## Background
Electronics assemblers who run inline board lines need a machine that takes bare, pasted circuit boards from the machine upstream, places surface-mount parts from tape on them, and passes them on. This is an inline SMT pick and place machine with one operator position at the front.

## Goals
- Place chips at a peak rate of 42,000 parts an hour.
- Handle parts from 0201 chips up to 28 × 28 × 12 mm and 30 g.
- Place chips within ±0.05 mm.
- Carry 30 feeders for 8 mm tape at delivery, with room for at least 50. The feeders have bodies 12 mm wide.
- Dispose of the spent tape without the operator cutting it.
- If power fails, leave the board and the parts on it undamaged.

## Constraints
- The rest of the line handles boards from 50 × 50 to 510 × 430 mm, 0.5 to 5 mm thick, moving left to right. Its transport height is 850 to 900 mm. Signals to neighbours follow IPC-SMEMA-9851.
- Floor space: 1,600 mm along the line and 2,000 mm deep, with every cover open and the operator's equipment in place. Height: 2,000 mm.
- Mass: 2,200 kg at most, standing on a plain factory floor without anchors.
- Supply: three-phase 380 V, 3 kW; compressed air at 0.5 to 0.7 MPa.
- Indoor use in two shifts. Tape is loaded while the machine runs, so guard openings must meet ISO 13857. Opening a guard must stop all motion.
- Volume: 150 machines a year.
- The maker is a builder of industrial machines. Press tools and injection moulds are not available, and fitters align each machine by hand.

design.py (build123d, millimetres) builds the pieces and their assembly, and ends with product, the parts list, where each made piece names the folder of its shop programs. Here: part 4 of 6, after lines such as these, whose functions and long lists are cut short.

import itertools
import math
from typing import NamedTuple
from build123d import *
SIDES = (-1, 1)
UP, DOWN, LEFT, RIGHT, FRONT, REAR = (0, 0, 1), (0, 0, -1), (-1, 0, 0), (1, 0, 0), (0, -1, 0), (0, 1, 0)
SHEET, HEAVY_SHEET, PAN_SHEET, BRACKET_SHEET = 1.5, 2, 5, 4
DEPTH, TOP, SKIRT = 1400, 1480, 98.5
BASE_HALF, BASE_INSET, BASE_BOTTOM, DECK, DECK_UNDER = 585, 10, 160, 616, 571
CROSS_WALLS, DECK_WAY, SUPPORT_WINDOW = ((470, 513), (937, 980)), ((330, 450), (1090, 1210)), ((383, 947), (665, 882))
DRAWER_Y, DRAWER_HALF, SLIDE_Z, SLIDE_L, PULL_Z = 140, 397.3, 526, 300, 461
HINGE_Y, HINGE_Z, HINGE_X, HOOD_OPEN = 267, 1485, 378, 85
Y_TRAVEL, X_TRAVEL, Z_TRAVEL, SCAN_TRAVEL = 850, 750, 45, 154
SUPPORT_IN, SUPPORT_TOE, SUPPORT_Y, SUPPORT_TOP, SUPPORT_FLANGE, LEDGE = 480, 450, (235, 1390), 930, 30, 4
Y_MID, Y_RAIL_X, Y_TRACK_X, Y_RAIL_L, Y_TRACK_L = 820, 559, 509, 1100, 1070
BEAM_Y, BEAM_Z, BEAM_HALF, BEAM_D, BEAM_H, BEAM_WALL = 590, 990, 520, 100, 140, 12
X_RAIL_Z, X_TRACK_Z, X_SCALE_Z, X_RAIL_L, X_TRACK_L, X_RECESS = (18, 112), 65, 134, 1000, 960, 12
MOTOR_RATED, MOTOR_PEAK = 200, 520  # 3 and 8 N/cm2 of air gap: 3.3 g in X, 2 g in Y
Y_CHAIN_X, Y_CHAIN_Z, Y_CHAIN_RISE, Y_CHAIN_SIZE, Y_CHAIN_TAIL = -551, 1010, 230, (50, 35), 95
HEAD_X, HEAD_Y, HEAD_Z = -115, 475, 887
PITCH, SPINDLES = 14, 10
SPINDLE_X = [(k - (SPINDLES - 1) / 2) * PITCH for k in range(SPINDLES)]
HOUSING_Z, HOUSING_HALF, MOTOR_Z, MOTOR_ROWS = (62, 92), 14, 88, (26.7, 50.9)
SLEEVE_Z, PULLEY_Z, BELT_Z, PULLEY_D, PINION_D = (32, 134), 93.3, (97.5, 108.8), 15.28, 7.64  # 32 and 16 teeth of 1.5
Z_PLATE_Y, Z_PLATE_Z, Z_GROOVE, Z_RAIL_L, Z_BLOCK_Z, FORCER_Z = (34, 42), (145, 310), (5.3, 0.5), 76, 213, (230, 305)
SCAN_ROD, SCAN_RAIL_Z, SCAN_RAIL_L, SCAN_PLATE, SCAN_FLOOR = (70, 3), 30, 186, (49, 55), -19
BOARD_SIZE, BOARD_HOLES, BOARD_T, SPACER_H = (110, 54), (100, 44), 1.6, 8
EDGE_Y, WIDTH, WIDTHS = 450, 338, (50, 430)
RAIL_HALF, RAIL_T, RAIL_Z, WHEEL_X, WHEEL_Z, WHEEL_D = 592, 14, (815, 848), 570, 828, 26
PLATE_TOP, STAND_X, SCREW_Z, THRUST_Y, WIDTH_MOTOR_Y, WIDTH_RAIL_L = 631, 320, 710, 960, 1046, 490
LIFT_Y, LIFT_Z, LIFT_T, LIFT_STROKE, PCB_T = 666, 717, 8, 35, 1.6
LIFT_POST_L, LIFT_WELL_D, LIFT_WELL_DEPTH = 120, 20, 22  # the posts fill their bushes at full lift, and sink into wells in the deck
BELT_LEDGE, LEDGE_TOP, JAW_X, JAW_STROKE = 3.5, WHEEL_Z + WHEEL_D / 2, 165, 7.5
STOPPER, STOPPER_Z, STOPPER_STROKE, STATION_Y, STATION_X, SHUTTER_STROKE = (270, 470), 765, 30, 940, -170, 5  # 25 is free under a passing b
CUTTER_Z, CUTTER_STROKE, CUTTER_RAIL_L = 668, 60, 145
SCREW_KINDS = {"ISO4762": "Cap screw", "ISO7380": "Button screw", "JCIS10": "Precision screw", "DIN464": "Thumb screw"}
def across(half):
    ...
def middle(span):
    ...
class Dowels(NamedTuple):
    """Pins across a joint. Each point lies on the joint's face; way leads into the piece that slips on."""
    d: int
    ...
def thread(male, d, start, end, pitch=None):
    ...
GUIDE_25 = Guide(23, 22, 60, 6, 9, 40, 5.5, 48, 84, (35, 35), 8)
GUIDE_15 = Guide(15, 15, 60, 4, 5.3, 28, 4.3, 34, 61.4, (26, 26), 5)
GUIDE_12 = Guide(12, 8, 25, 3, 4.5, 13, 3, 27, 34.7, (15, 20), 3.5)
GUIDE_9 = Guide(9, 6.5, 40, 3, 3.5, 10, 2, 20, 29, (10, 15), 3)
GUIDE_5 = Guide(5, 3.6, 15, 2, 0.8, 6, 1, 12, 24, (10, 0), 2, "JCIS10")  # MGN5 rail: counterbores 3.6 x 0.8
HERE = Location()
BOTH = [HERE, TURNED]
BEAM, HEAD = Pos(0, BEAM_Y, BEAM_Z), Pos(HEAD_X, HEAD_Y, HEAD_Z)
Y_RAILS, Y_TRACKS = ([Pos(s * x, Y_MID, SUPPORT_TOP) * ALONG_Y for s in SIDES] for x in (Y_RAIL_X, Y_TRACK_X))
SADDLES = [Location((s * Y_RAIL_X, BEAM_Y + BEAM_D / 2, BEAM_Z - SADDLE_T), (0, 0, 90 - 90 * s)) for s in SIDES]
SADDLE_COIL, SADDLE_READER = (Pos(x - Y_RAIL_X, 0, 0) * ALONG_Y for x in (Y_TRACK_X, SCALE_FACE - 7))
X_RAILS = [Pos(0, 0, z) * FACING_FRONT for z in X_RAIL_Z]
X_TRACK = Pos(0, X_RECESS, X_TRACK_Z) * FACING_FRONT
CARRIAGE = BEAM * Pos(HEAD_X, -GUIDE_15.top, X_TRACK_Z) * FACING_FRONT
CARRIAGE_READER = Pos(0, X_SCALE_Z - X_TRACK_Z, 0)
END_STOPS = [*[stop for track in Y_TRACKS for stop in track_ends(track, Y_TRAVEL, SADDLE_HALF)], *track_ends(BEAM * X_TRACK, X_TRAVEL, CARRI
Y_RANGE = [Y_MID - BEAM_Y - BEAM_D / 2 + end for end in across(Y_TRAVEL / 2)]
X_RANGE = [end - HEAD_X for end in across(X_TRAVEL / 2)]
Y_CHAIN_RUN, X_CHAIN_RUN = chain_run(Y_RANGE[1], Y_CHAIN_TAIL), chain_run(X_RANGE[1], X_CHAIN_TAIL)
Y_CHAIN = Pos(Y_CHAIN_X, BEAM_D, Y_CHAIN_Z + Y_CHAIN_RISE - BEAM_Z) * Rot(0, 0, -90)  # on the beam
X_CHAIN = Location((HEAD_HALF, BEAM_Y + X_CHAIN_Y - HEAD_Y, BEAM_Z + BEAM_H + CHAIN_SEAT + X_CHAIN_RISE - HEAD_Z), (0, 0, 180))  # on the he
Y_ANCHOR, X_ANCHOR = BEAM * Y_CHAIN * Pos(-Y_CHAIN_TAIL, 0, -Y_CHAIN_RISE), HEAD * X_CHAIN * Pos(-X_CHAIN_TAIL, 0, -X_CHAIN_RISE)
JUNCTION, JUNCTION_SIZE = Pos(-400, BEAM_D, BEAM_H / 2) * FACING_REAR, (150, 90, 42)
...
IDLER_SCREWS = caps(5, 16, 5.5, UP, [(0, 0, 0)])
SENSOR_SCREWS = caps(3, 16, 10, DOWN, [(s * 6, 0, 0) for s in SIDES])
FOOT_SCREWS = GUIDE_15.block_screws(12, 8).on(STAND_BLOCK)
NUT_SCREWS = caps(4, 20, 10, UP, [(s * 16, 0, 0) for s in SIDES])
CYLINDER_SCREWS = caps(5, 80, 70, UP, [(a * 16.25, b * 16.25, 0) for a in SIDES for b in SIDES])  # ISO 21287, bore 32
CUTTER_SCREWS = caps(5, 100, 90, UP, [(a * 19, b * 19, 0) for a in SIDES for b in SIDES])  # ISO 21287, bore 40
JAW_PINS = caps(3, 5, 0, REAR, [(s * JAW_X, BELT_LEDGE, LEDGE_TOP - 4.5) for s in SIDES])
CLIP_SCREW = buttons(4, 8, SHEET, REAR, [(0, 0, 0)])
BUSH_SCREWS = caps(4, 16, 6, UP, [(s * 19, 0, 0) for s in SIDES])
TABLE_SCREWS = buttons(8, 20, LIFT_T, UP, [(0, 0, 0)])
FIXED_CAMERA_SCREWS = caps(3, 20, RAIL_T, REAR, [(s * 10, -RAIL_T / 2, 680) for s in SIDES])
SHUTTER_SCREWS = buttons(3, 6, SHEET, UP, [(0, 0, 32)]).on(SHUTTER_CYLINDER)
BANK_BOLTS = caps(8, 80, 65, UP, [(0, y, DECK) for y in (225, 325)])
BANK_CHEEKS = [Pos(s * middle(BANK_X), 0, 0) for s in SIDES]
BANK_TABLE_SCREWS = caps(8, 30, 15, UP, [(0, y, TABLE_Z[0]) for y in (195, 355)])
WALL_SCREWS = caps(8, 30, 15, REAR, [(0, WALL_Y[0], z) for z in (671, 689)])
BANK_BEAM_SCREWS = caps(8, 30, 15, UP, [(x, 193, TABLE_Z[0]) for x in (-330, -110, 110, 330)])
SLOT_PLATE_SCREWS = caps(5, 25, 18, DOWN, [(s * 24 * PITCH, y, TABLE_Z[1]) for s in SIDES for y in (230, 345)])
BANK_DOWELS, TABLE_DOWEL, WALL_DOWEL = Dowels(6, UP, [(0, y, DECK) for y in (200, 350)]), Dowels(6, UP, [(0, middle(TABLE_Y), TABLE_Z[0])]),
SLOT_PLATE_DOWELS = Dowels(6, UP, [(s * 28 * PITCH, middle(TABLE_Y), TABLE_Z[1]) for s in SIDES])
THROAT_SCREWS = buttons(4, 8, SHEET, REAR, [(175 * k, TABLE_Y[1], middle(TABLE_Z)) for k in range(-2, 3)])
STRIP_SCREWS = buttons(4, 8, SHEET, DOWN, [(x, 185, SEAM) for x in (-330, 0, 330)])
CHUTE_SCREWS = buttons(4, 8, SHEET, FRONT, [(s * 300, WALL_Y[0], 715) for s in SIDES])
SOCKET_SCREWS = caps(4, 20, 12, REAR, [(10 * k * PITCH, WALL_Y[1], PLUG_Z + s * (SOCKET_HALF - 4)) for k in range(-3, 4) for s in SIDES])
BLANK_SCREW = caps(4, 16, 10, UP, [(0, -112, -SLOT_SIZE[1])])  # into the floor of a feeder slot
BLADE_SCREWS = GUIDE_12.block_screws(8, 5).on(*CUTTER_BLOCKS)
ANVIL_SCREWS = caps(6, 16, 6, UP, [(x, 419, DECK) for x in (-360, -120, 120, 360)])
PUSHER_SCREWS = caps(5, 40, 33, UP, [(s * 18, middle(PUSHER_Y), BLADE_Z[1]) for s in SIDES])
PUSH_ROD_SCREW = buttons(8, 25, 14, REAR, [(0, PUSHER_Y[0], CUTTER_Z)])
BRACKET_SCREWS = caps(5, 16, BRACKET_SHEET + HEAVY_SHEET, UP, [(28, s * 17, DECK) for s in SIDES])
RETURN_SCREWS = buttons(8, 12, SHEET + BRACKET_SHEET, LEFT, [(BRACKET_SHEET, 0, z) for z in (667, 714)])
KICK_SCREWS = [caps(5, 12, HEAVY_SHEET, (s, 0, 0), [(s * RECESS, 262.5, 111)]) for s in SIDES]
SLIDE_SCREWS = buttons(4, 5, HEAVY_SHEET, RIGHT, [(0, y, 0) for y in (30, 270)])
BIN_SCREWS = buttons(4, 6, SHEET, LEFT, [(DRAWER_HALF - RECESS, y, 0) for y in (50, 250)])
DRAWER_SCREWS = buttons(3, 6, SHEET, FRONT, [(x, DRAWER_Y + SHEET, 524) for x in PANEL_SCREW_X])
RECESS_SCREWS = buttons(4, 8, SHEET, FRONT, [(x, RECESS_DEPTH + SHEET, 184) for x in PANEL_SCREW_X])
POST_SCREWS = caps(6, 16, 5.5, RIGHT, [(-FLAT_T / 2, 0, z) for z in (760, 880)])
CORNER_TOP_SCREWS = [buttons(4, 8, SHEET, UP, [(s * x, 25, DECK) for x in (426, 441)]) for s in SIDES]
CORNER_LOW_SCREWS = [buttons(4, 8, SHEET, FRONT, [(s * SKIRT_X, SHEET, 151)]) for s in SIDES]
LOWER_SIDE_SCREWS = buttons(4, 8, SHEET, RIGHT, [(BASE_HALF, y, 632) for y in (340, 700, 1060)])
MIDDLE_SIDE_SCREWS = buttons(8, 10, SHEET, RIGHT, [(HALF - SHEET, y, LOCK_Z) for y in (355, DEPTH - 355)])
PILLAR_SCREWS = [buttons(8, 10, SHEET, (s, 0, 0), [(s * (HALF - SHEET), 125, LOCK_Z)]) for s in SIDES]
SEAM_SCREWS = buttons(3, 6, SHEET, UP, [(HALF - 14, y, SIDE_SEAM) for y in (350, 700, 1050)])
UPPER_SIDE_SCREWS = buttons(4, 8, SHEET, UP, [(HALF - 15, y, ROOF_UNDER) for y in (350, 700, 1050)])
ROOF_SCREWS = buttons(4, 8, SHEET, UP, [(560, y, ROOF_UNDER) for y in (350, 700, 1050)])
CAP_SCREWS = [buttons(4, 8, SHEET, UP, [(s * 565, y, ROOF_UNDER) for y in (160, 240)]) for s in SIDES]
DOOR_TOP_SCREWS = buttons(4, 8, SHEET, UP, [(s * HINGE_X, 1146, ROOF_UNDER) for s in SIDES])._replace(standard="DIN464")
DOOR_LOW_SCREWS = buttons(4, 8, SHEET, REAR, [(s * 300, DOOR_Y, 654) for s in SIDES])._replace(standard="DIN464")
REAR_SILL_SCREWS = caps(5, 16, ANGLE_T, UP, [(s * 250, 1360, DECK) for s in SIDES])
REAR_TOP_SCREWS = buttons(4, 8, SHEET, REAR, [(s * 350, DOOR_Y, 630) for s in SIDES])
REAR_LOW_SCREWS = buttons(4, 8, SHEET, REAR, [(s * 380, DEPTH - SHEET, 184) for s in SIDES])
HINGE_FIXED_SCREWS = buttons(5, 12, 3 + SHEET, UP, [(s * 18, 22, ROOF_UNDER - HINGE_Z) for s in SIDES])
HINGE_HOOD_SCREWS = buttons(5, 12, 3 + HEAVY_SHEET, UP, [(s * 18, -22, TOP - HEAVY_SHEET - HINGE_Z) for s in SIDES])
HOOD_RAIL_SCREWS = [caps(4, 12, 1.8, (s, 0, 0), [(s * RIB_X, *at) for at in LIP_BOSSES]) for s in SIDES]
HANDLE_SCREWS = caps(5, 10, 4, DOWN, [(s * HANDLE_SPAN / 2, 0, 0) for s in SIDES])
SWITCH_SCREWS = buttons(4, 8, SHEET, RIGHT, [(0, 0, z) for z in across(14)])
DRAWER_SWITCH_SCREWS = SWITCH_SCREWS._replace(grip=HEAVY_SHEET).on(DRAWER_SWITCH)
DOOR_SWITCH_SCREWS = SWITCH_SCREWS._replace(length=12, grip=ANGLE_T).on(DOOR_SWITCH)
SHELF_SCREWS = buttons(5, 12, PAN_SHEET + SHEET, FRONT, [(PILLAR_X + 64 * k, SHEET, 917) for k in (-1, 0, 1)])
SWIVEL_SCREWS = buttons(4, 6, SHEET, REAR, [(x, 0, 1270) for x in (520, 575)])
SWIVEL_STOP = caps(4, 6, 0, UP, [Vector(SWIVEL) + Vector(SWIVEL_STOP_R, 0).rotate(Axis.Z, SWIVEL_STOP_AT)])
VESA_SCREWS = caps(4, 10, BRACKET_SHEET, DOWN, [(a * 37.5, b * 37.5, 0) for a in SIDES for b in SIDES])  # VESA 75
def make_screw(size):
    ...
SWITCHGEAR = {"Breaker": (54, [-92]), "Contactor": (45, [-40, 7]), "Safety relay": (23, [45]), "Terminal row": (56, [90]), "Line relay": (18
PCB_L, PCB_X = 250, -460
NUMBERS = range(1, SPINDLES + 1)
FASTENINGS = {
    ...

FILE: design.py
    "cable clamps": ("frame", CABLE_CLAMP_SCREWS.on(*CABLE_CLAMPS)),
    "Y guides": ("frame", GUIDE_25.rail_screws(Y_RAIL_L).on(*Y_RAILS), Y_TRACK_SCREWS.on(*Y_TRACKS)),
    "Y stops": ("frame", STOP_SCREWS.on(*END_STOPS[:4])),
    "slide 1": ("frame", SLIDE_SCREWS.on(SLIDES[0])),
    "slide 2": ("frame", SLIDE_SCREWS.on(SLIDES[1]), DRAWER_SWITCH_SCREWS),
    "liners": ("frame", BRACKET_SCREWS.on(*PILLAR_BRACKETS), *KICK_SCREWS, RECESS_SCREWS),
    "deck parts": ("frame", GUIDE_12.rail_screws(CUTTER_RAIL_L).on(*CUTTER_RAILS), ANVIL_SCREWS, REAR_SILL_SCREWS, ear_screws(70).on(VALVE_ISLAND)),
    "blade": ("cutter", BLADE_SCREWS, PUSHER_SCREWS),
    "pusher": ("cutter", PUSH_ROD_SCREW),
    "bank cheeks": ("frame", BANK_BOLTS.on(*BANK_CHEEKS)),
    "bank beam": ("frame", BANK_BEAM_SCREWS, STRIP_SCREWS, CUTTER_SCREWS.on(CUTTER_CYLINDER)),
    "slot plate": ("frame", SLOT_PLATE_SCREWS, THROAT_SCREWS),
    "bank": ("frame", BANK_TABLE_SCREWS.on(*BANK_CHEEKS)),
    "wall parts": ("frame", CHUTE_SCREWS, SOCKET_SCREWS),
    "wall": ("frame", WALL_SCREWS.on(*BANK_CHEEKS)),
    "blanks": ("frame", BLANK_SCREW.on(*BLANKS)),
    "plate parts": ("frame", GUIDE_15.rail_screws(WIDTH_RAIL_L).on(*WIDTH_RAILS), CYLINDER_SCREWS.on(LIFT_CYLINDER), BUSH_SCREWS.on(*LIFT_POSTS).on(LIFT_BED)),
    "lift table": ("lift", TABLE_SCREWS.on(LIFT_ROD, *LIFT_POSTS).on(LIFT_TABLE)),
    **{f"ball nut {k + 1}": ("rear rail", NUT_SCREWS.on(place * STAND_NUT)) for k, place in enumerate(REAR_STANDS)},
    "rear stands": ("rear rail", FOOT_SCREWS.on(*REAR_STANDS)),
    "width motor": ("frame", STEPPER_SCREWS.on(WIDTH_MOTOR)),
    "station": ("frame", STATION_SCREWS.on(PEDESTALS[0])),
    "shutter": ("shutter", SHUTTER_SCREWS.on(STATION)),
    "fixed camera": ("frame", FIXED_CAMERA_SCREWS.on(PEDESTALS[1]), LIGHT_SCREWS.on(PEDESTALS[1])),
    "reject box": ("frame", REJECT_SCREWS.on(PEDESTALS[2])),
    "roller": ("frame", ROLLER_SCREW.on(ROLLER)),
    "stands": ("frame", STAND_SCREWS.on(*DOWELLED_STANDS)),
    "motor stand": ("frame", STAND_SCREWS.on(MOTOR_STAND)),
    "conveyor": ("frame", PLATE_SCREWS),
    "rail parts 1": ("frame", TRANSPORT_SCREWS[0].on(FRONT_RAIL), LEDGE_SCREWS.on(FRONT_RAIL), LIP_SCREWS.on(FRONT_RAIL), SENSOR_SCREWS.on(*BOARD_SENSORS).on(FRONT_RAIL)),
    "rail parts 2": ("rear rail", TRANSPORT_SCREWS[1].on(REAR_RAIL), LEDGE_SCREWS.on(RAIL_FACES[1]), LIP_SCREWS.on(RAIL_FACES[1]), CLIP_SCREW.on(REAR_RAIL * CABLE_CLIP)),
    **{f"idler {k + 1}": (body, IDLER_SCREWS.on(IDLE_WHEELS[k])) for k, body in enumerate(("frame", "rear rail"))},
    "rail 1": ("frame", RAIL_SCREWS.on(*FRONT_STANDS)),
    "rail 2": ("rear rail", RAIL_SCREWS.on(*REAR_STANDS)),
    "beam": ("beam", BEAM_SCREWS.on(*SADDLES)),
    "Y coils": ("beam", COIL_SCREWS.on(SADDLE_COIL).on(*SADDLES), Y_READER_SCREWS.on(SADDLE_READER).on(*SADDLES)),
    "X guides": ("beam", GUIDE_15.rail_screws(X_RAIL_L).on(*X_RAILS).on(BEAM), X_TRACK_SCREWS.on(BEAM * X_TRACK)),
    "beam parts": ("beam", STOP_SCREWS.on(*END_STOPS[4:]), X_TROUGH_SCREWS.on(BEAM), ANCHOR_SCREWS.on(X_ANCHOR), ear_screws(JUNCTION_SIZE[1]).on(BEAM * JUNCTION),
                   CABLE_CLAMP_SCREWS.on(*BEAM_CLAMPS).on(BEAM)),
    "saddles": ("beam", SADDLE_SCREWS.on(*SADDLES)),
    "chain mast": ("beam", MAST_SCREWS.on(BEAM)),
    "carriage parts": ("head", COIL_SCREWS.on(CARRIAGE), READER_SCREWS.on(CARRIAGE * CARRIAGE_READER)),
    "carriage": ("head", CARRIAGE_SCREWS.on(CARRIAGE)),
    "R motors": ("head", R_MOTOR_SCREWS.on(*R_MOTORS).on(HEAD)),
    "Z guides": ("head", GUIDE_5.rail_screws(Z_RAIL_L).on(Z_RAIL).on(*AXES).on(HEAD)),
    **{f"clamp {n}": (f"clamp {n}", CLAMP_SCREWS.on(HEAD * axis)) for n, axis in zip(NUMBERS, AXES)},
    "Z motors": ("head", FORCER_SCREWS.on(*AXES).on(HEAD)),
    "cheeks": ("head", *[screws.on(HEAD) for screws in HOUSING_SCREWS + Z_PLATE_SCREWS]),
    "scan guide": ("head", GUIDE_9.rail_screws(SCAN_RAIL_L).on(HEAD * SCAN_RAIL)),
    "scan camera": ("scan", SCAN_CAMERA_SCREWS.on(HEAD * SCAN)),
    "scan": ("scan", SCAN_SCREWS.on(HEAD * SCAN), SCAN_MOTOR_SCREWS.on(HEAD * SCAN)),
    "moving flex clamp": ("scan", FLEX_SCREWS.on(HEAD * SCAN * FLEX_MOVING)),
    "fixed flex clamp": ("head", FLEX_SCREWS.on(HEAD * FLEX_FIXED)),
    "scan tray": ("head", TRAY_SCREWS.on(HEAD)),
    "head frame": ("head", *[screws.on(*CHEEKS).on(HEAD) for screws in (CHEEK_SCREWS, MANIFOLD_SCREWS, FLOOR_SCREWS, MARK_SCREWS)], GUARD_SCREWS.on(HEAD)),
    "head parts": ("head", VALVE_SCREWS.on(*AXES).on(HEAD), BOARD_SCREWS.on(*BOARDS[:2]), DRIVE_SCREWS.on(HEAD), ARM_SCREWS.on(HEAD)),
    "head box": ("head", *[screws.on(HEAD) for screws in BOX_SCREWS]),
    "head": ("head", HEAD_SCREWS.on(HEAD)),
    "X chain": ("head", CHAIN_SCREWS.on(HEAD * X_CHAIN)),
    "lower covers": ("frame", *[screws.on(*BOTH) for screws in (*CORNER_TOP_SCREWS, *CORNER_LOW_SCREWS, LOWER_SIDE_SCREWS)], REAR_TOP_SCREWS, REAR_LOW_SCREWS),
    "subframe": ("frame", POST_SCREWS.on(*POSTS)),
    "side trough": ("frame", Y_TROUGH_SCREWS),
    "Y chain": ("beam", CHAIN_SCREWS.on(BEAM * Y_CHAIN)),
    "Y anchor": ("frame", ANCHOR_SCREWS.on(Y_ANCHOR)),
    "door switch": ("frame", DOOR_SWITCH_SCREWS),
    "left pillar parts": ("frame", SWITCH_SCREWS.on(HOOD_SWITCHES[0])),
    "control pillar parts": ("frame", SWITCH_SCREWS.on(HOOD_SWITCHES[1]), SHELF_SCREWS, SWIVEL_SCREWS, SWIVEL_STOP),
    "pillars": ("frame", *[screws.on(*BOTH) for screws in PILLAR_SCREWS + CAP_SCREWS], RETURN_SCREWS.on(*PILLAR_BRACKETS)),
    **{f"seam {k + 1}": ("frame", SEAM_SCREWS.on(turn)) for k, turn in enumerate(BOTH)},
    "sides": ("frame", MIDDLE_SIDE_SCREWS.on(*BOTH), UPPER_SIDE_SCREWS.on(*BOTH)),
    "roof": ("frame", ROOF_SCREWS.on(*BOTH)),

    "rear door": ("frame", DOOR_TOP_SCREWS, DOOR_LOW_SCREWS),
    "hood parts": ("hood", *HOOD_RAIL_SCREWS, HANDLE_SCREWS.on(HANDLE), HINGE_HOOD_SCREWS.on(*HINGES)),
    "hood": ("frame", HINGE_FIXED_SCREWS.on(*HINGES)),
    "monitor": ("frame", VESA_SCREWS.on(MONITOR)),
    "drawer": ("drawer", BIN_SCREWS.on(*SLIDES), DRAWER_SCREWS),
}


def screw_name(size):
    standard, thread_size = size.split()
    return f"{SCREW_KINDS[standard]} {thread_size}"


SEATS, SCREW_COPIES = {}, {}  # by size: where each head bears; by fastening: name, spot and length of each copy
for fastening, (_, *patterns) in FASTENINGS.items():
    for pattern in patterns:
        for spot in pattern.spots:
            SEATS.setdefault(pattern.size, []).append(spot * Pos(0, 0, pattern.grip))
            SCREW_COPIES.setdefault(fastening, []).append((f"{screw_name(pattern.size)}-{len(SEATS[pattern.size])}", spot, pattern.length))

DOWELS = {  # by the piece that they are pressed into
    **{f"saddle {n}": [saddle * dowel * Pos(0, 0, -12) for dowel in BEAM_DOWELS] for n, saddle in enumerate(SADDLES, 1)},
    "carriage": Dowels(6, FRONT, HEAD_DOWELS).on(HEAD).places,
    "base": BANK_DOWELS.on(*BANK_CHEEKS).places,
    "cheek tops": TABLE_DOWEL.on(*BANK_CHEEKS).places,
    "cheek horns": WALL_DOWEL.on(*BANK_CHEEKS).places,
    "table": SLOT_PLATE_DOWELS.places,
    "plate": STAND_DOWELS.on(*DOWELLED_STANDS).places,
}
SMALL_DOWELS = {
    **{f"{name} {n}": dowels.on(HEAD).places for name, both in (("housing", HOUSING_DOWELS), ("Z plate", Z_PLATE_DOWELS)) for n, dowels in enumerate(both, 1)},
    "head cheeks": CHEEK_DOWELS.on(*CHEEKS).on(HEAD).places,
}
PINS = {}
for dowel_name, groups in (("Dowel", DOWELS), ("Small dowel", SMALL_DOWELS)):
    counter = itertools.count(1)
    PINS.update({group: [f"{dowel_name}-{next(counter)}" for _ in places] for group, places in groups.items()})


def copies(piece, places, on=HERE):
    return [on * place * piece for place in places]


def screws_of(size):
    return copies(make_screw(size), SEATS[size])


def on_spindles(piece, *places):
    return copies(piece, [axis * place for axis in AXES for place in places or [HERE]], HEAD)


# ---------------------------------------------------------------- materials, finishes and bought units
AL, S235, DC01, SS303, SS304 = "aluminium 6061-T6", "mild steel S235", "steel DC01", "stainless steel 303", "stainless steel 304"
WHITE, DARK, BLACK, HOOD_GREY = "#ececee paint", "dark grey paint", "black paint", "#4c4c4e paint"
ANODISED, BLACK_ANODISED = "aluminium", "black anodised aluminium"
Y_GUIDE, X_GUIDE, WIDTH_GUIDE, CUTTER_GUIDE, SCAN_GUIDE, Z_GUIDE = (f"profile rail and carriage {size}, {length} long" for size, length in (
    (25, Y_RAIL_L), (15, X_RAIL_L), (15, WIDTH_RAIL_L), (12, CUTTER_RAIL_L), (9, SCAN_RAIL_L), (5, Z_RAIL_L)))
Y_MOTOR, X_MOTOR = (f"iron-core linear motor, {MOTOR_RATED} N rated, {MOTOR_PEAK} N peak at 8 A, track {length} long" for length in (Y_TRACK_L, X_TRACK_L))
Z_MOTOR = "tubular linear motor 48 V with 1 micron encoder, 6 N rated, 22 N peak"
SCAN_MOTOR = "tubular linear motor 48 V with encoder, 3 N rated, 12 N peak"
R_MOTOR, STEPPER = "closed-loop stepper motor 20 x 38 with encoder, 0.03 N m", "stepper motor 42 x 48, long D shaft 5, 0.55 N m"
SLEEVE_BEARING, CLAMP_BEARING, SCREW_BEARING = (f"flanged ball bearing {size}, shielded" for size in ("MF128, 8 x 12 x 3.5", "F684, 4 x 9 x 4", "F688, 8 x 16 x 5"))
SPLINE, BALL_SCREW, ROTARY_JOINT = "hollow ball spline 4 with two nuts", "ball screw and nut 12 x 4, thread 503 long", "rotary vacuum joint M4 with hexagon socket and elbow, 4 mm tube"
LIFT_ACTUATOR, CUTTER_ACTUATOR = (f"compact air cylinder {bore} x {stroke} with position sensor" for bore, stroke in ((32, LIFT_STROKE), (40, CUTTER_STROKE)))
STOPPER_ACTUATOR, SHUTTER_ACTUATOR = (f"pin air cylinder 10 x {stroke}, spring return" for stroke in (STOPPER_STROKE, SHUTTER_STROKE))
VALVE_UNIT = "vacuum and blow valve unit with sensor, filter and gasket, 24 V 1 W"
NOZZLE_TIP, TENSION_ROLLER = "sprung antistatic zirconia nozzle tip, shank 3 x 8, bore {}", "ball-bearing belt tension roller 19 x 8 on a tapped stud"
MAIN_SWITCH = "main switch 3-pole 400 V 25 A with M22 collar nut and screwed terminal shroud"
FEEDER, DRAWER_SLIDE, HINGE = "electric tape feeder 8 mm, 24 V, with spring latch", "drawer slide 36 x 300 with hold-in detent", "machine hinge 60 x 64 x 3"
GAS_SPRING, DISPLAY = "gas spring with eyes 8/18, stroke 100, length 285, 300 N", "industrial monitor 13.3 inch, 24 V 12 W"
PUSH_BUTTON, EMERGENCY_STOP, ISOLATOR_HANDLE = "push button head 22 mm", "emergency stop head 22 mm, 40 mm mushroom", "lockable main switch handle 62 x 62"
SIGNAL_TOWER, GUARD_SWITCH = "LED signal tower 50, three lamps, 24 V 3 W", "inductive guard switch with stop pad, two channels, 24 V"
PANEL_THREAD, COLLAR_THREAD = [thread(True, 22, (0, 0, 0), (0, 0, -12), 1)], [thread(False, 22, (0, 0, -SHEET), (0, 0, -16), 1)]
STUD_M6, INLET_THREAD = [thread(True, 6, (0, 0, 0), (0, 0, -8))], [thread(True, 20, (0, 0, 0), (0, 0, -12), 1.5)]


def made(folder, material, finish, **more):
    return {"folder": folder, "material": material, "finish": finish, **more}


def bought(name, finish, grams, threads=(), material="steel", **more):
    return {"bought": name, "finish": finish, "grams": grams, "material": material, **({"threads": threads} if threads else {}), **more}


def some(piece, *numbers):
    return [f"{piece}-{n}" for n in numbers]


def first(piece, count):
    return some(piece, *range(1, count + 1))


def nth(n, *pieces):
    return [f"{piece}-{n}" for piece in pieces]


def each(count, *pieces):
    return [name for piece in pieces for name in first(piece, count)]


def pair(piece, n):
    return some(piece, 2 * n - 1, 2 * n)


TIP_NAMES = [name for piece, places in TIPS.items() for name in first(piece, len(places))]


def r_belt(n):
    return f"{'Short' if n % 2 else 'Long'} R belt-{(n + 1) // 2}"


# ---------------------------------------------------------------- bodies, joints and drives
BODIES = {
    "frame": ["Base-1"],
    "beam": [*nth(1, "Beam", "X magnet track", "X scale", "Beam trough", "Chain mast", "Y drag chain", "Junction box"), *each(2, "Saddle", "Y coil", "Y read head", "X rail"),
             *each(4, "Y block", "Dowel"), *pair("Cable clamp", 3), "X chain anchor-1", "Earth bolt-2", *nth(5, "End stop", "Buffer", "Limit switch"), *nth(6, "End stop", "Buffer", "Limit switch")],
    "head": [*nth(1, "Carriage", "X coil", "X read head", "Chain arm", "X drag chain", "Head plate", "Spindle housing", "Z plate", "Top stop", "Manifold", "Nozzle guard",
                  "Scan rail", "Scan motor rod", "Scan tray", "Box floor", "Head drive", "Head box", "Gallery fitting", "Vacuum fitting"), "Flex clamp-2", "Earth bolt-3",
             *each(2, "Head cheek", "Gallery plug", "Mark camera", "Rod set screw", "Head grip", "Grip stud", "Valve board"), *first("X block", 4), *PINS["carriage"], *first("Small dowel", 12),
             *each(5, "Needle valve", "Short R belt", "Long R belt"), *first("Board spacer", 8), *first("Sleeve bearing outer", 2 * SPINDLES), *first("Lead grommet", len(LEAD_BUSHES)),
             *each(SPINDLES, "R motor", "Z rail", "Z motor", "Vacuum valve", "Blow valve")],
    **{f"clamp {n}": [*nth(n, "Spindle clamp", "Z block", "Z motor rod", "Clamp bearing outer", "Rotary joint body"), f"R set screw-{2 * SPINDLES + n}"] for n in NUMBERS},
    **{f"sleeve {n}": [*nth(n, "Spindle sleeve", "Wave washer", "Spindle pulley", "R set screw"), *pair("Spline nut", n), *pair("Sleeve bearing inner", n)] for n in NUMBERS},
    **{f"spindle {n}": [*nth(n, "Spline shaft", "Spring collar", "Return spring", "Nozzle holder", "Nozzle", "Nozzle seal", "Clamp bearing inner", "Rotary joint stem"), TIP_NAMES[n - 1]]
       for n in NUMBERS},
    **{f"rotor {n}": [*nth(n, "R motor shaft", "R pinion"), f"R set screw-{SPINDLES + n}"] for n in NUMBERS},
    "scan": nth(1, "Scan carriage", "Scan block", "Scan motor", "Flying camera", "Scan prism", "Flex clamp"),
    "rear rail": ["Rear rail-1", "Cable clip-1", *pair("Jaw pin", 2), *each(2, "Rear stand", "Width block", "Ball nut"), *nth(2, "Rail lip", "Belt ledge", "Stepper", "Idler bearing inner", "Idler shim", "Edge belt")],
    **{f"width screw {n}": [*nth(n, "Ball screw", "Screw shim", "Screw locknut", "Width pulley"), *some("Screw bearing inner", 3 * n - 2, 3 * n - 1, 3 * n), *more]
       for n, more in ((1, ["Coupling-1", "Stepper shaft-3", *some("Hub set screw", 3, 5, 6)]), (2, ["Hub set screw-4"]))},
    **{f"drive wheel {n}": nth(n, "Drive pulley", "Stepper shaft", "Hub set screw") for n in (1, 2)},
    **{f"idle wheel {n}": nth(n, "Idler pulley", "Idler bearing outer") for n in (1, 2)},
    "roller": ["Tension roller-1"],
    "board": ["Work board-1"],
    "lift": ["Lift table-1", "Lift rod-1", *first("Lift post", 4), *each(len(SUPPORT_PINS), "Support pin", "Pin magnet")],
    **{f"jaw {n}": [f"Edge jaw-{n}"] for n in (1, 2)},
    "stopper": ["Stopper rod-1"],
    "shutter": ["Shutter-1", "Shutter rod-1"],
    "cutter": [*nth(1, "Moving blade", "Blade pusher", "Cutter rod"), *first("Cutter block", 4)],
    "drawer": [*nth(1, "Scrap bin", "Drawer front", "Flush pull"), *first("Slide runner", 2), *some("Clinch nut", 7, 8, 9, 10)],
    "hood": [*nth(1, "Hood", "Left rib", "Right rib", "Hood rail", "Handle", "Window"), *first("Hinge moving leaf", 2), *first("Nut M5", 4), *some("Strut pin", 2, 4), "Earth stud-10"],
    **{f"strut tube {n}": [f"Gas spring tube-{n}"] for n in (1, 2)},
    **{f"strut rod {n}": [f"Gas spring rod-{n}"] for n in (1, 2)},
}
for fastening, (body, *_) in FASTENINGS.items():
    BODIES[body] += [name for name, *_ in SCREW_COPIES[fastening]]


def joint(name, kind, on, moves, at, axis, span=None, **more):
    return {"name": name, "type": kind, "on": on, "moves": moves, "at": list(at), "axis": list(axis), **({"range": list(span)} if span else {}), **more}


def drive(name, fixed, moving, rated, peak, speed):
    return {"joint": name, "by": [fixed, moving], "rated": rated, "peak": peak, "speed": speed, "brake": False}


def on_axis(n, z):
    return [HEAD_X + SPINDLE_X[n - 1], HEAD_Y, HEAD_Z + z]


JOINTS = [
    joint("Y", "slide", "frame", "beam", SADDLES[1].position, REAR, Y_RANGE),
    joint("X", "slide", "beam", "head", CARRIAGE.position, RIGHT, X_RANGE),
    *[joint(f"Z{n}", "slide", "head", f"clamp {n}", (HEAD * AXES[n - 1] * Z_BLOCK).position, UP, (-Z_TRAVEL, 0)) for n in NUMBERS],
    *[joint(f"R{n}", "hinge", "head", f"sleeve {n}", on_axis(n, middle(HOUSING_Z)), UP, (-180, 180)) for n in NUMBERS],
    *[joint(f"spline {n}", "slide", f"sleeve {n}", f"spindle {n}", on_axis(n, SLEEVE_Z[0]), UP) for n in NUMBERS],
    *[joint(f"R{n} rotor", "hinge", "head", f"rotor {n}", (HEAD * R_MOTORS[n - 1]).position, UP) for n in NUMBERS],
    joint("scan", "slide", "head", "scan", (HEAD * SCAN * SCAN_RAIL).position, RIGHT, (0, SCAN_TRAVEL)),
    joint("width", "slide", "frame", "rear rail", (REAR_STANDS[0] * STAND_BLOCK).position, REAR, [w - WIDTH for w in WIDTHS]),
    *[joint(f"width screw {n}", "hinge", "frame", f"width screw {n}", WIDTH_SCREWS[n - 1].position, REAR) for n in (1, 2)],
    joint("roller", "hinge", "frame", "roller", (ROLLER * Pos(0, 0, ROLLER_REACH)).position, REAR),
    *[joint(f"{name} {n}", "hinge", on, f"{body} {n}", wheels[n - 1].position, REAR) for n, on in ((1, "frame"), (2, "rear rail"))
      for name, body, wheels in (("transport", "drive wheel", DRIVE_WHEELS), ("idler", "idle wheel", IDLE_WHEELS))],
    joint("board", "slide", "frame", "board", (PCB_X, EDGE_Y, WHEEL_Z + WHEEL_D / 2 + 1), RIGHT, (0, -2 * PCB_X), loose=True),
    joint("lift", "slide", "frame", "lift", LIFT_TABLE.position, UP, (0, LIFT_STROKE)),
    *[joint(f"jaw {n}", "slide", on, f"jaw {n}", JAW_PINS.on(RAIL_FACES[n - 1]).spots[0].position, UP, (0, JAW_STROKE)) for n, on in ((1, "frame"), (2, "rear rail"))],
    joint("stopper", "slide", "frame", "stopper", (*STOPPER, STOPPER_Z), UP, (0, STOPPER_STROKE)),
    joint("shutter", "slide", "frame", "shutter", (STATION * SHUTTER_CYLINDER).position, RIGHT, (0, SHUTTER_STROKE)),
    joint("cutter", "slide", "frame", "cutter", CUTTER_CYLINDER.position, REAR, (0, CUTTER_STROKE)),
    joint("drawer", "slide", "frame", "drawer", SLIDES[1].position, FRONT, (0, SLIDE_L), comes_out=True),
    joint("hood", "hinge", "frame", "hood", HINGES[0].position, LEFT, (0, HOOD_OPEN), holds_by=nth(1, "Gas spring tube", "Gas spring rod")),  # they lift it from 12 degrees on
    *[joint(f"strut swing {n}", "hinge", "frame", f"strut tube {n}", STRUTS[n - 1].position, LEFT) for n in (1, 2)],
    *[joint(f"strut stroke {n}", "slide", f"strut tube {n}", f"strut rod {n}", STRUTS[n - 1].position, STRUT_WAY) for n in (1, 2)],
]
DRIVES = [
    drive("Y", "Y magnet track-1", "Y coil-1", 2 * MOTOR_RATED, 2 * MOTOR_PEAK, 1500),  # one motor at each end of the beam
    drive("X", "X magnet track-1", "X coil-1", MOTOR_RATED, MOTOR_PEAK, 2000),
    *[drive(f"Z{n}", *nth(n, "Z motor", "Z motor rod"), 6, 22, 1200) for n in NUMBERS],
    *[drive(f"R{n}", *nth(n, "R motor", "R motor shaft"), 0.03, 0.06, 1800) for n in NUMBERS],
    drive("scan", "Scan motor rod-1", "Scan motor-1", 3, 12, 1000),
    drive("width", "Stepper-3", "Stepper shaft-3", 300, 700, 30),
    *[drive(f"transport {n}", *nth(n, "Stepper", "Stepper shaft"), 0.27, 0.55, 2100) for n in (1, 2)],
    drive("lift", "Lift cylinder-1", "Lift rod-1", 400, 480, 50),
    drive("stopper", "Stopper cylinder-1", "Stopper rod-1", 30, 40, 100),
    drive("shutter", "Shutter cylinder-1", "Shutter rod-1", 30, 40, 100),
    drive("cutter", "Cutter cylinder-1", "Cutter rod-1", 620, 750, 200),
]


def joined(how, these, those):
    return [[a, b, how] for a, b in zip(these, those * len(these) if len(those) == 1 else those)]


PILLARS = {"Left pillar-1": "Left cap-1", "Control pillar-1": "Right cap-1", "Rear right pillar-1": "Left cap-2", "Rear left pillar-1": "Right cap-2"}
JOINS = [
    *joined("snap", first("Foot clip", 4), first("Foot stud", 4)), *joined("glue", first("Foot pad", 4), first("Foot disc", 4)),
    *joined("snap", [*nth(1, "Breaker", "Safety relay", "Terminal row", "Line relay"), *first("Contactor", 2)], ["DIN rail-1"]),
    *joined("press", [*first("Support dowel", 4), *PINS["base"]], ["Base-1"]), *joined("press", first("Dowel", 4), some("Saddle", 1, 1, 2, 2)), *joined("press", PINS["carriage"], ["Carriage-1"]),
    *joined("press", PINS["cheek tops"] + PINS["cheek horns"], some("Bank cheek", 1, 2, 1, 2)), *joined("press", PINS["table"], ["Feeder table-1"]),
    *joined("press", PINS["plate"], ["Conveyor plate-1"]), *joined("press", PINS["head cheeks"], some("Head cheek", 1, 1, 2, 2)),
    *joined("press", PINS["housing 1"] + PINS["housing 2"], ["Spindle housing-1"]), *joined("press", PINS["Z plate 1"] + PINS["Z plate 2"], ["Z plate-1"]),
    *joined("glue", [*first("Y scale", 2), "X scale-1"], nth(1, "Left support", "Right support", "Beam")),
    *joined("press", first("Sleeve bearing outer", 2 * SPINDLES), ["Spindle housing-1"]),
    *[j for n in NUMBERS for j in joined("glue", [*pair("Sleeve bearing inner", n), *pair("Spline nut", n)], [f"Spindle sleeve-{n}"])],  # retaining compound
    *[[*nth(n, a, b), "press"] for n in NUMBERS for a, b in (("Clamp bearing outer", "Spindle clamp"), ("Nozzle seal", "Nozzle holder"))],
    *joined("glue", first("Spring collar", SPINDLES), first("Spline shaft", SPINDLES)),  # retaining compound
    *joined("glue", TIP_NAMES, first("Nozzle", TIPPED)),
    *joined("press", first("Nozzle seal", len(NOZZLES)), [*first("Nozzle", TIPPED), *first("Large nozzle", 4)]),
    *joined("press", first("Lead grommet", len(LEAD_BUSHES)), [*["Spindle housing-1"] * SPINDLES, *["Manifold-1"] * SPINDLES, *some("Head plate", 1, 1)]),
    ["Top stop-1", "Z plate-1", "glue"], ["Scan prism-1", "Scan carriage-1", "glue"], ["Window-1", "Hood-1", "glue"],
    *joined("press", first("Screw bearing outer", 6), [name for n in (1, 2) for name in nth(n, "Front stand", "Thrust stand", "Thrust stand")]),
    *joined("press", first("Screw bearing inner", 6), some("Ball screw", 1, 1, 1, 2, 2, 2)),
    *joined("press", first("Idler bearing outer", 2), first("Idler pulley", 2)),
    *joined("glue", first("Pin magnet", 10), first("Support pin", 10)), *joined("magnet", first("Pin magnet", 10), ["Lift table-1"]),
    *joined("glue", first("Box magnet", 2), ["Reject box-1"]), *joined("magnet", first("Box magnet", 2), [name for name, *_ in SCREW_COPIES["reject box"]]),
    *joined("snap", first("Feeder", len(FEEDERS)), ["Slot plate-1"]),
    *joined("weld", first("Post", 4), some("Sill", 2, 2, 1, 1)), *joined("weld", first("Post", 4), some("Roof rail", 2, 2, 1, 1)),  # MIG, dressed flush where the subframe bears on the supports
    *joined("weld", each(2, "Roof rail", "Strut lug"), ["Hinge rail-1"]), *joined("weld", first("Roof rail", 2), ["Door rail-1"]),
    *joined("weld", list(PILLARS), list(PILLARS.values())), *joined("weld", nth(1, "Left rib", "Right rib"), ["Hood-1"]),  # TIG, dressed flush
    *joined("weld", first("Earth stud", 11), [*nth(1, "Pump pan", "Control pan", "Rear panel", "Control pillar"), *some("Sill", 2, 1),
                                              *nth(1, "Left middle side", "Middle side", "Hinge rail", "Hood", "Rear door")]),
    *joined("weld", first("Shelf gusset", 2), ["Shelf-1"]),
    *joined("weld", first("Weld nut", 5), [*some("Pillar bracket", 1, 1, 2, 2), "Monitor bracket-1"]),
    *joined("press", first("Clinch nut", 10), [*some("Middle side", 1, 1, 1), *some("Left middle side", 1, 1, 1), *some("Scrap bin", 1, 1, 1, 1)]),
    *joined("snap", first("Flush pull", 3), ["Drawer front-1", *some("Rear door", 1, 1)]),
    *joined("snap", first("USB port", 2), ["Control pillar-1"]), *joined("snap", nth(1, "Network port", "Service port"), ["Left pillar-1"]),
    *joined("rests", nth(1, "Keyboard", "Mouse"), ["Shelf-1"]),
]


# ---------------------------------------------------------------- order of assembly
def put(names, way=None, travel=60, **more):
    return [{"put": [names] if isinstance(names, str) else names, **({"from": list(way), "travel": travel} if way else {}), **more}]


def fasten(fastening, *onward):
    """One step for the screws of a fastening that go in the same way; onward is the rest of a cramped way out."""
    ways = {}
    for name, spot, length in SCREW_COPIES[fastening]:
        ways.setdefault((tuple(round(c, 6) + 0 for c in spot.z_axis.direction), length), []).append(name)
    return [step for (way, length), names in ways.items()
            for step in (put(names, path=[[c * (length + 2) for c in way], *onward]) if onward else put(names, way, length + 2))]


def unit(name, steps, way=None, travel=60, **more):
    """Built aside, then put in as one."""
    return [{"group": name, "steps": sum(steps, [])}, *put(f"@{name}", way, travel, **more)]


def rings(kind, n):
    return nth(n, f"{kind} bearing outer", f"{kind} bearing inner")


def nozzle_steps(n, way):
    body = put(f"Nozzle-{n}") + put(TIP_NAMES[n - 1], DOWN, 10) if n <= TIPPED else put(f"Large nozzle-{n - TIPPED}")
    return unit(f"nozzle {n}", [body, put(f"Nozzle seal-{n}", UP, 6)], way, 20)


def spindle_steps(n):
    return sum([unit(f"spline {n}", [put(f"Spindle sleeve-{n}"), put([f"Spline shaft-{n}", *pair("Spline nut", n)], DOWN, 170)], DOWN, 140),
                put(f"Wave washer-{n}", UP, 110),
                unit(f"R drive {n}", [put(nth(n, "Spindle pulley", "R pinion")), put(r_belt(n), in_place="wound")], UP, 110),
                put(f"R set screw-{n}", FRONT, 6), put(f"R set screw-{SPINDLES + n}", REAR, 6), put(f"Nozzle holder-{n}", DOWN, 20)], [])


def clamp_steps(n):
    return unit(f"clamp {n}", [put(f"Spindle clamp-{n}"), put(rings("Clamp", n), DOWN, 10)], FRONT, 30) + fasten(f"clamp {n}")


def buffer_steps(*numbers):
    return [step for n in numbers for step in put(nth(n, "Buffer", "Limit switch"), tuple(-END_STOPS[n - 1].x_axis.direction), 30)]


def width_steps(n):
    return unit(f"width screw {n}", [
        put(nth(n, "Ball screw", "Ball nut")), put(f"Rear stand-{n}", FRONT, 430), fasten(f"ball nut {n}"),
        unit(f"front stand {n}", [put(f"Front stand-{n}"), put(rings("Screw", 3 * n - 2), REAR, 10)], FRONT, 20),
        unit(f"thrust stand {n}", [put(f"Thrust stand-{n}"), put(rings("Screw", 3 * n - 1), FRONT, 10), put(rings("Screw", 3 * n), REAR, 10)], REAR, 80),
        *[put(name, REAR) for name in nth(n, "Screw shim", "Screw locknut", "Width pulley")], put(f"Hub set screw-{n + 2}", RIGHT, 10)], UP, 200)


def rail_steps(n, rail, inside, outside, *more):
    return unit(f"rail {n}", [
        put(rail), put(nth(n, "Stepper", "Stepper shaft"), outside), put(f"Rail lip-{n}", UP), put(f"Belt ledge-{n}", inside, 20), *more, fasten(f"rail parts {n}"),
        put(f"Drive pulley-{n}", inside, 20), put(f"Hub set screw-{n}", RIGHT, 10), put(f"Idler shim-{n}", inside, 10),
        unit(f"idler {n}", [put(f"Idler pulley-{n}"), put(rings("Idler", n), outside, 10)], inside, 20), fasten(f"idler {n}"),
        put(f"Edge belt-{n}", in_place="wound"), put(f"Edge jaw-{n}", path=[[3 * c for c in inside], [0, 0, 110]]),
        put(pair("Jaw pin", n), inside, 10)], path=[[0, 0, 14], [-1250, 0, 0]]) + fasten(f"rail {n}")


HEAD_STEPS = [
    put("Spindle housing-1"), put(first("Lead grommet", SPINDLES), UP, 6),
    *[put(nth(n, "R motor", "R motor shaft"), DOWN) for n in NUMBERS], fasten("R motors"),
    *[put(rings("Sleeve", n), DOWN if n % 2 else UP, 10) for n in range(1, 2 * SPINDLES + 1)],
    *[spindle_steps(n) for n in (*NUMBERS[::2], *NUMBERS[1::2])], put(first("Return spring", SPINDLES), UP, 110), put(first("Spring collar", SPINDLES), UP, 50),
    unit("Z bank", [put("Z plate-1"), put(first("Z rail", SPINDLES), FRONT, 20), fasten("Z guides"), put(first("Z block", SPINDLES), UP, 120), *[clamp_steps(n) for n in NUMBERS],
                    put("Top stop-1", UP, 100), *[put(nth(n, "Z motor", "Z motor rod"), UP, 130) for n in NUMBERS], fasten("Z motors")], UP),
    *[put(nth(n, "Rotary joint stem", "Rotary joint body"), UP, 15) for n in NUMBERS], put(first("R set screw", 3 * SPINDLES)[2 * SPINDLES:], FRONT, 6),
    *[put(PINS[f"housing {n}"] + PINS[f"Z plate {n}"], way, 15) + put(f"Head cheek-{n}", way, 20) for n, way in ((1, LEFT), (2, RIGHT))], fasten("cheeks"), put(PINS["head cheeks"], REAR, 15),
    unit("scanner", [put("Head plate-1"), put("Scan rail-1", FRONT, 20), fasten("scan guide"), put("Scan block-1", LEFT), put("Scan motor-1", DOWN, 30),
                     put("Scan motor rod-1", LEFT, 210), put(first("Rod set screw", 2), DOWN, 10), put(pair("Lead grommet", SPINDLES + 1), REAR, 6),
                     unit("flying camera", [put("Scan carriage-1"), put(nth(1, "Flying camera", "Scan prism"), UP, 70), fasten("scan camera")], FRONT, 20), fasten("scan"),
                     put(first("Flex clamp", 2), REAR, 20), fasten("moving flex clamp"), fasten("fixed flex clamp"), put("Scan tray-1", REAR, 40), fasten("scan tray")],
         path=[[0, 120, 0]]),
    unit("manifold", [put("Manifold-1"), put(first("Gallery plug", 2), RIGHT, 15), put(nth(1, "Gallery fitting", "Vacuum fitting"), LEFT, 15),
                      put(first("Lead grommet", 2 * SPINDLES)[SPINDLES:], FRONT, 6)], FRONT),
    put("Nozzle guard-1", FRONT), put(first("Mark camera", 2), FRONT), put("Box floor-1", UP), fasten("head frame"),
    *[put(nth(n, "Vacuum valve", "Blow valve"), FRONT) for n in NUMBERS], put(first("Needle valve", 5), FRONT, 50),
    put([*first("Board spacer", 8), "Head drive-1"], UP), put(first("Valve board", 2), path=[[0, 0, 4], [0, -70, 0]]), put(["Chain arm-1", "Earth bolt-3"], REAR), fasten("head parts"),
    put(first("Grip stud", 2), DOWN, 10), put(first("Head grip", 2), DOWN, 20), put("Head box-1", UP, 110), fasten("head box"), *[nozzle_steps(n, DOWN) for n in NUMBERS],
]
CONVEYOR_STEPS = [
    put("Conveyor plate-1"), put(first("Width rail", 2), UP), put(nth(1, "Lift cylinder", "Lift rod"), UP), put(first("Lift bush", 4), UP),
    fasten("plate parts"), put(first("Width block", 2), REAR, 280), put(first("Lift post", 4), UP, LIFT_POST_L), put("Lift table-1", UP), fasten("lift table"),
    put(["Stopper post-1", *PINS["plate"]], UP), width_steps(1), width_steps(2), put(first("Pedestal", 3), UP), fasten("stands"), fasten("rear stands"),
    put("Width belt-1", in_place="wound"), put(nth(1, "Roller stud", "Tension roller"), REAR), fasten("roller"), put("Coupling-1", REAR, 20),
    unit("width motor", [put("Motor stand-1"), put(nth(3, "Stepper", "Stepper shaft"), REAR), fasten("width motor")], REAR), put(some("Hub set screw", 5, 6), RIGHT, 10), fasten("motor stand"),
    put("Nozzle station-1", UP), fasten("station"), put(nth(1, "Shutter cylinder", "Shutter rod"), RIGHT),
    *[nozzle_steps(n, UP) for n in range(SPINDLES + 1, len(NOZZLES) + 1)], put("Shutter-1", UP), put(first("Shutter pin", 2), UP), fasten("shutter"),
    put("Fixed camera-1", UP, 160), put("Ring light-1", UP), fasten("fixed camera"),
    fasten("reject box"), unit("reject box", [put("Reject box-1"), put(first("Box magnet", 2), DOWN, 15)], UP),
]
ORDER = sum([
    unit("base", [put("Base-1"), put([*first("Skirt bar", 2), *first("Pan bar", 4)], DOWN), fasten("bars"),
                  *[unit(f"foot {n}", [put(f"Foot disc-{n}"), put(f"Foot pad-{n}", DOWN), put(f"Foot stud-{n}", UP), put(f"Foot clip-{n}", path=[[-14, 0, 0], [0, 0, -15]]),
                                      put(f"Foot nut-{n}", UP, 120)], DOWN, 160) for n in range(1, 5)]]),
    unit("pump pan", [put("Pump pan-1"), put("Earth stud-1", UP), put(first("Fan", 2), REAR), put("Vacuum pump-1", UP), fasten("pump pan parts")], path=[[0, 0, 12], [0, -470, 0]]),
    fasten("pump pan", [0, 0, 250], [0, -300, 0]),
    unit("control pan", [put("Control pan-1"), put("Earth stud-2", UP), put(some("Fan", 3, 4), FRONT), put(["Mains gland-1", *first("Line socket", 2)], REAR), put("Inlet nut-1", FRONT, 20),
                         put(["DIN rail-1", *some("Board spacer", 9, 10, 11, 12)], UP), put("Valve board-3", UP), fasten("control pan rail"),
                         put([*nth(1, "Stepper driver", "Motor supply", "Control supply", "Computer", "Mains filter", "Breaker", "Safety relay", "Terminal row", "Line relay"),
                              *first("Contactor", 2), *first("Servo drive", 3)], UP), fasten("control pan parts")], path=[[0, 0, 12], [0, 420, 0]]),
    fasten("control pan", [0, 0, 250], [0, 80, 0]),
    put(first("Support dowel", 4), UP), put(nth(1, "Left support", "Right support"), UP), fasten("supports"),
    put(pair("Cable clamp", 1), RIGHT), put(pair("Cable clamp", 2), LEFT), fasten("cable clamps"),
    put(each(2, "Y rail", "Y magnet track"), UP), put("Y scale-1", RIGHT), put("Y scale-2", LEFT), fasten("Y guides"), put(first("Y block", 4), FRONT, 520),
    put(first("End stop", 4), UP), fasten("Y stops"), buffer_steps(1, 2, 3, 4),
    put(nth(1, "Recess panel", "Kick rail"), FRONT, 280),
    unit("left liner", [put("Left liner-1"), put("Slide channel-1", RIGHT), fasten("slide 1")], FRONT, 450),
    unit("right liner", [put("Right liner-1"), put(["Slide channel-2", "Drawer switch-1"], LEFT), fasten("slide 2")], FRONT, 450),
    *[unit(f"pillar bracket {n}", [put(f"Pillar bracket-{n}"), put(pair("Weld nut", n), way)], UP) for n, way in ((1, LEFT), (2, RIGHT))], fasten("liners"),
    put([*first("Cutter rail", 2), *nth(1, "Fixed blade", "Rear sill", "Valve island")], UP), fasten("deck parts"), put("Earth bolt-1", UP, 20),
    *[put(pair("Cutter block", n), FRONT, 90) for n in (1, 2)],
    put("Moving blade-1", UP), put("Blade pusher-1", UP), fasten("blade"), put(PINS["base"], UP), put(first("Bank cheek", 2), UP), fasten("bank cheeks"),
    put(PINS["cheek tops"], UP), put(PINS["cheek horns"], REAR, 20),
    unit("bank", [put("Feeder table-1"), put("Bank beam-1", DOWN), put("Cross strip-1", DOWN), put(nth(1, "Cutter cylinder", "Cutter rod"), DOWN), fasten("bank beam"),
                  put(PINS["table"], UP), put("Slot plate-1", UP), put("Throat guard-1", REAR), fasten("slot plate")], UP, 200), fasten("bank"), fasten("pusher", [0, 70, 0], [0, 0, 300]),
    unit("locating wall", [put("Locating wall-1"), put("Tape chute-1", FRONT), put("Socket strip-1", REAR), fasten("wall parts")], path=[[0, 35, 0], [0, 0, 300]]), fasten("wall"),
    put(first("Blank feeder", len(BLANKS)), UP), fasten("blanks"),
    unit("conveyor", CONVEYOR_STEPS, UP, 330), fasten("conveyor"),
    *[unit(f"support pin {n}", [put(f"Support pin-{n}"), put(f"Pin magnet-{n}", DOWN, 10)], UP, 130) for n in range(1, 11)],
    unit("beam", [put("Beam-1"), *[unit(f"saddle {n}", [put(f"Saddle-{n}"), put(PINS[f"saddle {n}"], UP, 20)], DOWN) for n in (1, 2)], fasten("beam"),
                  put(each(2, "Y coil", "Y read head"), DOWN), fasten("Y coils"), put([*first("X rail", 2), *nth(1, "X magnet track", "X scale")], FRONT), fasten("X guides"),
                  put(first("X block", 4), LEFT, 560), put(pair("End stop", 3), FRONT), put("Beam trough-1", UP), put("X chain anchor-1", UP),
                  put(["Junction box-1", "Earth bolt-2", *pair("Cable clamp", 3)], REAR), fasten("beam parts"), buffer_steps(5, 6)], UP, 100),
    fasten("saddles"), put("Chain mast-1", UP), fasten("chain mast"),
    unit("carriage", [put("Carriage-1"), put(PINS["carriage"], FRONT, 20), put(nth(1, "X coil", "X read head"), REAR), fasten("carriage parts")], FRONT), fasten("carriage"),
    unit("head", HEAD_STEPS, FRONT, 110), fasten("head"), put("X drag chain-1", path=[[-140, 0, 0], [0, 0, 260]]), fasten("X chain"),
    put(nth(1, "Left corner", "Right corner"), FRONT), put(nth(2, "Left corner", "Right corner"), REAR),
    unit("rear panel", [put("Rear panel-1"), put("Earth stud-3", FRONT)], REAR),
    put("Lower side-1", RIGHT, 80), put("Lower side-2", LEFT, 80), fasten("lower covers"), put("Air unit-1", REAR), fasten("air unit"),
    unit("subframe", [put("Hinge rail-1"), put(first("Strut lug", 2), FRONT), put(first("Roof rail", 2), UP), put("Door rail-1", UP), put(first("Post", 4), DOWN),
                      put(first("Sill", 2), DOWN), put(some("Earth stud", 5, 6), UP), put("Earth stud-9", FRONT), put("Door switch-1", REAR), fasten("door switch")], UP, 750),
    unit("side trough", [put("Side trough-1"), put("Y chain anchor-1", UP), fasten("Y anchor"), put(first("Nut M4", 2), DOWN, 15)], REAR, 1250),
    fasten("subframe"), fasten("side trough", [0, 0, 60], [0, -DEPTH, 0]), put("Y drag chain-1", FRONT, 800), fasten("Y chain"),
    rail_steps(1, "Front rail-1", REAR, FRONT, put(first("Board sensor", 3), DOWN)),
    rail_steps(2, "Rear rail-1", FRONT, REAR, put("Cable clip-1", REAR)), put(nth(1, "Stopper cylinder", "Stopper rod"), UP),
    unit("left pillar", [put("Left pillar-1"), put("Left cap-1", UP), put("Hood switch-1", RIGHT), fasten("left pillar parts"), put(nth(1, "Network port", "Service port"), FRONT)], FRONT, 300),
    unit("control pillar", [put("Control pillar-1"), put("Right cap-1", UP), put("Hood switch-2", LEFT), put([*nth(1, "Swivel bracket", "Grommet"), *first("USB port", 2)], FRONT),
                            unit("shelf", [put("Shelf-1"), put(first("Shelf gusset", 2), DOWN)], FRONT),
                            put(["Shelf backing-1", "Earth stud-4"], REAR, 20), fasten("control pillar parts"),
                            *[put([f"Button bezel-{k + 1}", cap], FRONT) for k, cap in enumerate([*first("White button", 3), *nth(1, "Green button", "Red button", "Yellow button")])],
                            put(nth(1, "Stop collar", "Stop mushroom"), FRONT), put(nth(1, "Isolator plate", "Isolator knob"), FRONT),
                            put(first("Contact block", 7), REAR, 20), put(nth(1, "Isolator", "Terminal shroud"), REAR, 20)], FRONT, 300),
    unit("rear right pillar", [put("Rear right pillar-1"), put("Left cap-2", UP), put(nth(2, "Stop collar", "Stop mushroom"), REAR), put("Contact block-8", FRONT, 20)], REAR, 300),
    unit("rear left pillar", [put("Rear left pillar-1"), put("Right cap-2", UP)], REAR, 300), fasten("pillars"),
    *[unit(f"side {n}", [put(panel), put(f"Earth stud-{stud}", inward), put(first("Clinch nut", 3 * n)[-3:], DOWN, 10), put(f"Upper side-{n}", UP), fasten(f"seam {n}")], way)
      for n, panel, stud, inward, way in ((1, "Middle side-1", 8, LEFT, RIGHT), (2, "Left middle side-1", 7, RIGHT, LEFT))],
    fasten("sides"),
    unit("roof", [put("Roof-1"), put(nth(1, "Tower pole", "Green lamp", "Amber lamp", "Red lamp"), UP), put("Panel nut-1", DOWN, 20)], UP), fasten("roof"),
    unit("hood", [put("Hood-1"), put("Left rib-1", LEFT), put("Right rib-1", RIGHT), put("Earth stud-10", DOWN), put("Window-1", REAR), put("Hood rail-1", DOWN, 80),
                  put("Handle-1", tuple(HANDLE.z_axis.direction)), *[put(nth(n, "Hinge fixed leaf", "Hinge moving leaf"), UP) for n in (1, 2)], fasten("hood parts"),
                  put(first("Nut M5", 4), DOWN, 15)], path=[[0, 0, 4], [0, -320, 0]]), fasten("hood"),
    *[put(nth(n, "Gas spring tube", "Gas spring rod"), DOWN) for n in (1, 2)],
    *[put(f"Strut pin-{2 + s}", path=[[s * 18, 0, 0], [0, 0, -60], [-s * 60, 0, 0], [0, DEPTH, 0]]) + put(f"Strut pin-{3 + s}", (-s, 0, 0), 18) for s in SIDES],
    unit("rear door", [put("Rear door-1"), put("Earth stud-11", FRONT), put(some("Flush pull", 2, 3), REAR)], REAR, 280), fasten("rear door"),
    unit("monitor", [put(nth(1, "Monitor", "Screen")), unit("monitor bracket", [put("Monitor bracket-1"), put("Weld nut-5", UP, 20)], REAR), fasten("monitor")], path=[[0, 0, 6], [0, -80, 0]]),
    put("Swivel knob-1", DOWN, 20),
    unit("drawer", [put("Scrap bin-1"), put(some("Clinch nut", 7, 8, 9, 10), REAR, 10), put("Slide runner-1", LEFT), put("Slide runner-2", RIGHT), put("Drawer front-1", FRONT), fasten("drawer"), put("Flush pull-1", FRONT)], FRONT, 460),
    *[put(nth(n + 1, "Feeder", "Feeder handle"), FRONT, 430) for n in range(len(FEEDERS))],
    put(nth(1, "Keyboard", "Mouse"), UP), put("Work board-1", LEFT, 280),
], [])

# ---------------------------------------------------------------- cables and hoses
# 380 V, 3 phases, 10 A: gland > isolator > breaker > filter > two contactors in series > three servo drives (9 A peak each) and the 48 V supply > pump (0.8 A).
#   Only the 24 V supply is fed ahead of the contactors.
# Earth: the mains cable's core reaches the control pillar's stud and the terminal row. From there base, both pans, rear panel and subframe have a wire each,
#   and one runs through the chains to beam and head. Middle sides and hood are strapped to the subframe, the rear door to the base.
# 48 V, 21 A: stepper driver (3 A a motor) and, by the head supply cable, the head drive (2 A peak an axis), which gives 24 V to valve boards 1 and 2.
# 24 V, 20 A: the computer, and through it monitor, fixed camera, line relay and valve board 3; by the terminal row's fuses, safety relay, feeder sockets, fans and ring light.
#   The fans' fuses (0.7 A) are fed through the safety relay's delayed output.
# Y motors and X motor (8 A peak): a servo drive each, by a motor cable and a screened encoder cable through the Y chain and the junction box; X goes on through the X chain.
# X limits: the X drive, by its encoder cable. Y limits: the motion card, by their own leads. The drives brake within the travel; limits and buffers are for a runaway.
# Z, R and scan motors with their encoders: the head drive, a power and an encoder lead each; scan motor and flying camera have a flat cable each.
#   The head drive has a bus cable to the motion card, and its camera hub a cable of its own to the image card.
# Vacuum and blow valves and their sensors: valve boards 1 and 2. Four island valves, three tower lamps, three board sensors, lift and cutter sensors: valve board 3.
# Transport and width steppers: the stepper driver; a mark camera finds the rear rail. Push buttons, ports, pressure switch, feeder bus: the computer.
# Machine ready and board available (IPC-SMEMA-9851): the line relay's dry contacts and inputs, by a socket for each neighbour.
# Both stop buttons, both hood switches, the door switch and the drawer switch feed the safety relay; nothing bridges them, and the yellow button resets it.
#   It dumps the air and trips the servo drives' safe stop at once; they brake at peak force, within 0.1 s and 65 mm. After 0.2 s it drops both contactors, and with them the pump, and the fans (stop category 1).
#   Without power the drives short their motors, and springs lift the spindles.
# Vacuum: a hose 10 x 7 from the pump to the gallery, which keeps -50 kPa with all ten nozzles open. Blow air: the upper gallery, then a throttle for each pair of valves.
POWER, MOTOR, SIGNAL, HOSE = "black rubber", "black plastic", "dark grey plastic", "#b9c6cf plastic"
WIRES, SERVO, EARTH, FLEX = ("red plastic", "black plastic"), (POWER, SIGNAL), "green and yellow plastic", "#c8862a plastic"
JUNCTION_X, JUNCTION_Z = ([centre + end for end in across(size / 2)] for centre, size in zip((JUNCTION.position.X, BEAM_Z + JUNCTION.position.Z), JUNCTION_SIZE))


def cable(d, finish, *route):
    """A route of corners (x, y, z) or (x, y, z, radius), rounded to 3.6 d; a body's name holds for the corners after it."""
    body, corners = "frame", []
    for item in route:
        if isinstance(item, str):
            body = item
        else:
            corners.append((body, Vector(*item[:3]), item[3] if len(item) > 3 else 3.6 * d))
    ways = [(b[1] - a[1]).normalized() for a, b in zip(corners, corners[1:])]
    through = [[*corners[0][:2], ways[0]]]
    for (body, at, radius), before, after in zip(corners[1:], ways, ways[1:]):
        lead = radius * math.tan(math.radians(before.get_angle(after) / 2))
        for point, way in ((at - before * lead, before), (at + after * lead, after)):
            if (point - through[-1][1]).length > 0.5:
                through.append([body, point, way])
    return {"d": d, "finish": finish, "through": [[body, list(at), list(way)] for body, at, way in (*through, [*corners[-1][:2], ways[-1]])]}


def twin(d, finishes, apart, *route):
    """Two leads side by side: the wires of a pair, or a motor's power and encoder cables."""
    return [cable(d, finish, *[item if isinstance(item, str) else tuple(Vector(item) + Vector(apart) * (s / 2)) for item in route]) for s, finish in zip(SIDES, finishes)]


def arch(start, level, end):
    """Upright from start to a level, across, and upright to the end."""
    return [start, (*start[:2], level), (*end[:2], level), end]


def on_head(*corners):
    return [(x + HEAD_X, y + HEAD_Y, z + HEAD_Z, *radius) for x, y, z, *radius in corners]


def plug(case, y, x=0, n=0):
    size, places = CASES[case]
    return tuple(places[n].position + (x, y, size[2]))


def terminal(gear, x, y, n=0):
    return tuple(DIN_RAIL.position + (SWITCHGEAR[gear][1][n] + x, y, 78))


def socket(board, at, pin=0):
    return tuple(BOARDS[board].position + (at[0] + 2 * pin, at[1], SPACER_H + BOARD_T))


def lug(stud, out=0, aside=0):
    return tuple((stud * Pos(11, aside, 16 + out)).position)


def lane(side, n, start, level, end):
    """Along a Y support at the n-th height, from y = start back to the deck's cable way, and down to the end."""
    x, z, y = side * (SUPPORT_IN - 7), LANES[n], DECK_WAY[1][0] + 16 + 12 * n
    return [(x, start, z), (x, 985, z), (side * 442, 1050, z), *arch((side * 442, y, z), level, end)]


def y_chain(n, layer, d, finish, *source):
    """Up through the deck, out through the left support's window, up behind the cover and round the chain to the junction box. Two lines may share a place, in layers -1 and 1."""
    x, z, y, aside = Y_CHAIN_X + 6.4 * (n - 3), 748 + 8 * n, DECK_WAY[1][0] + 22 + 12 * n, 2.6 * layer
    deck, window, gap = -420 - aside, 915 + aside, aside - BASE_HALF - 5.8
    low, high, bight = Y_CHAIN_Z + 17.5 + 8 * layer, Y_CHAIN_Z + Y_CHAIN_RISE + 17.5 - 8 * layer, BEAM_Y + BEAM_D - Y_CHAIN_RUN
    rise, r, box = 1100 - 9 * n, (high - low) / 2, (-468 + 9 * n, 710 - 5 * layer)
    return cable(d, finish, *source, (deck, y, source[-1][2]), (deck, y, z), (deck, window, z), (gap, window, z), (gap, rise, z), (gap, rise, 1141 - 15 * n),
                 (x, 900, low), "beam", (x, bight - r, low, r), (x, bight - r, high, r), (x, 730 - 5 * layer, high), (*box, JUNCTION_Z[1] + 30), (*box, JUNCTION_Z[1]))
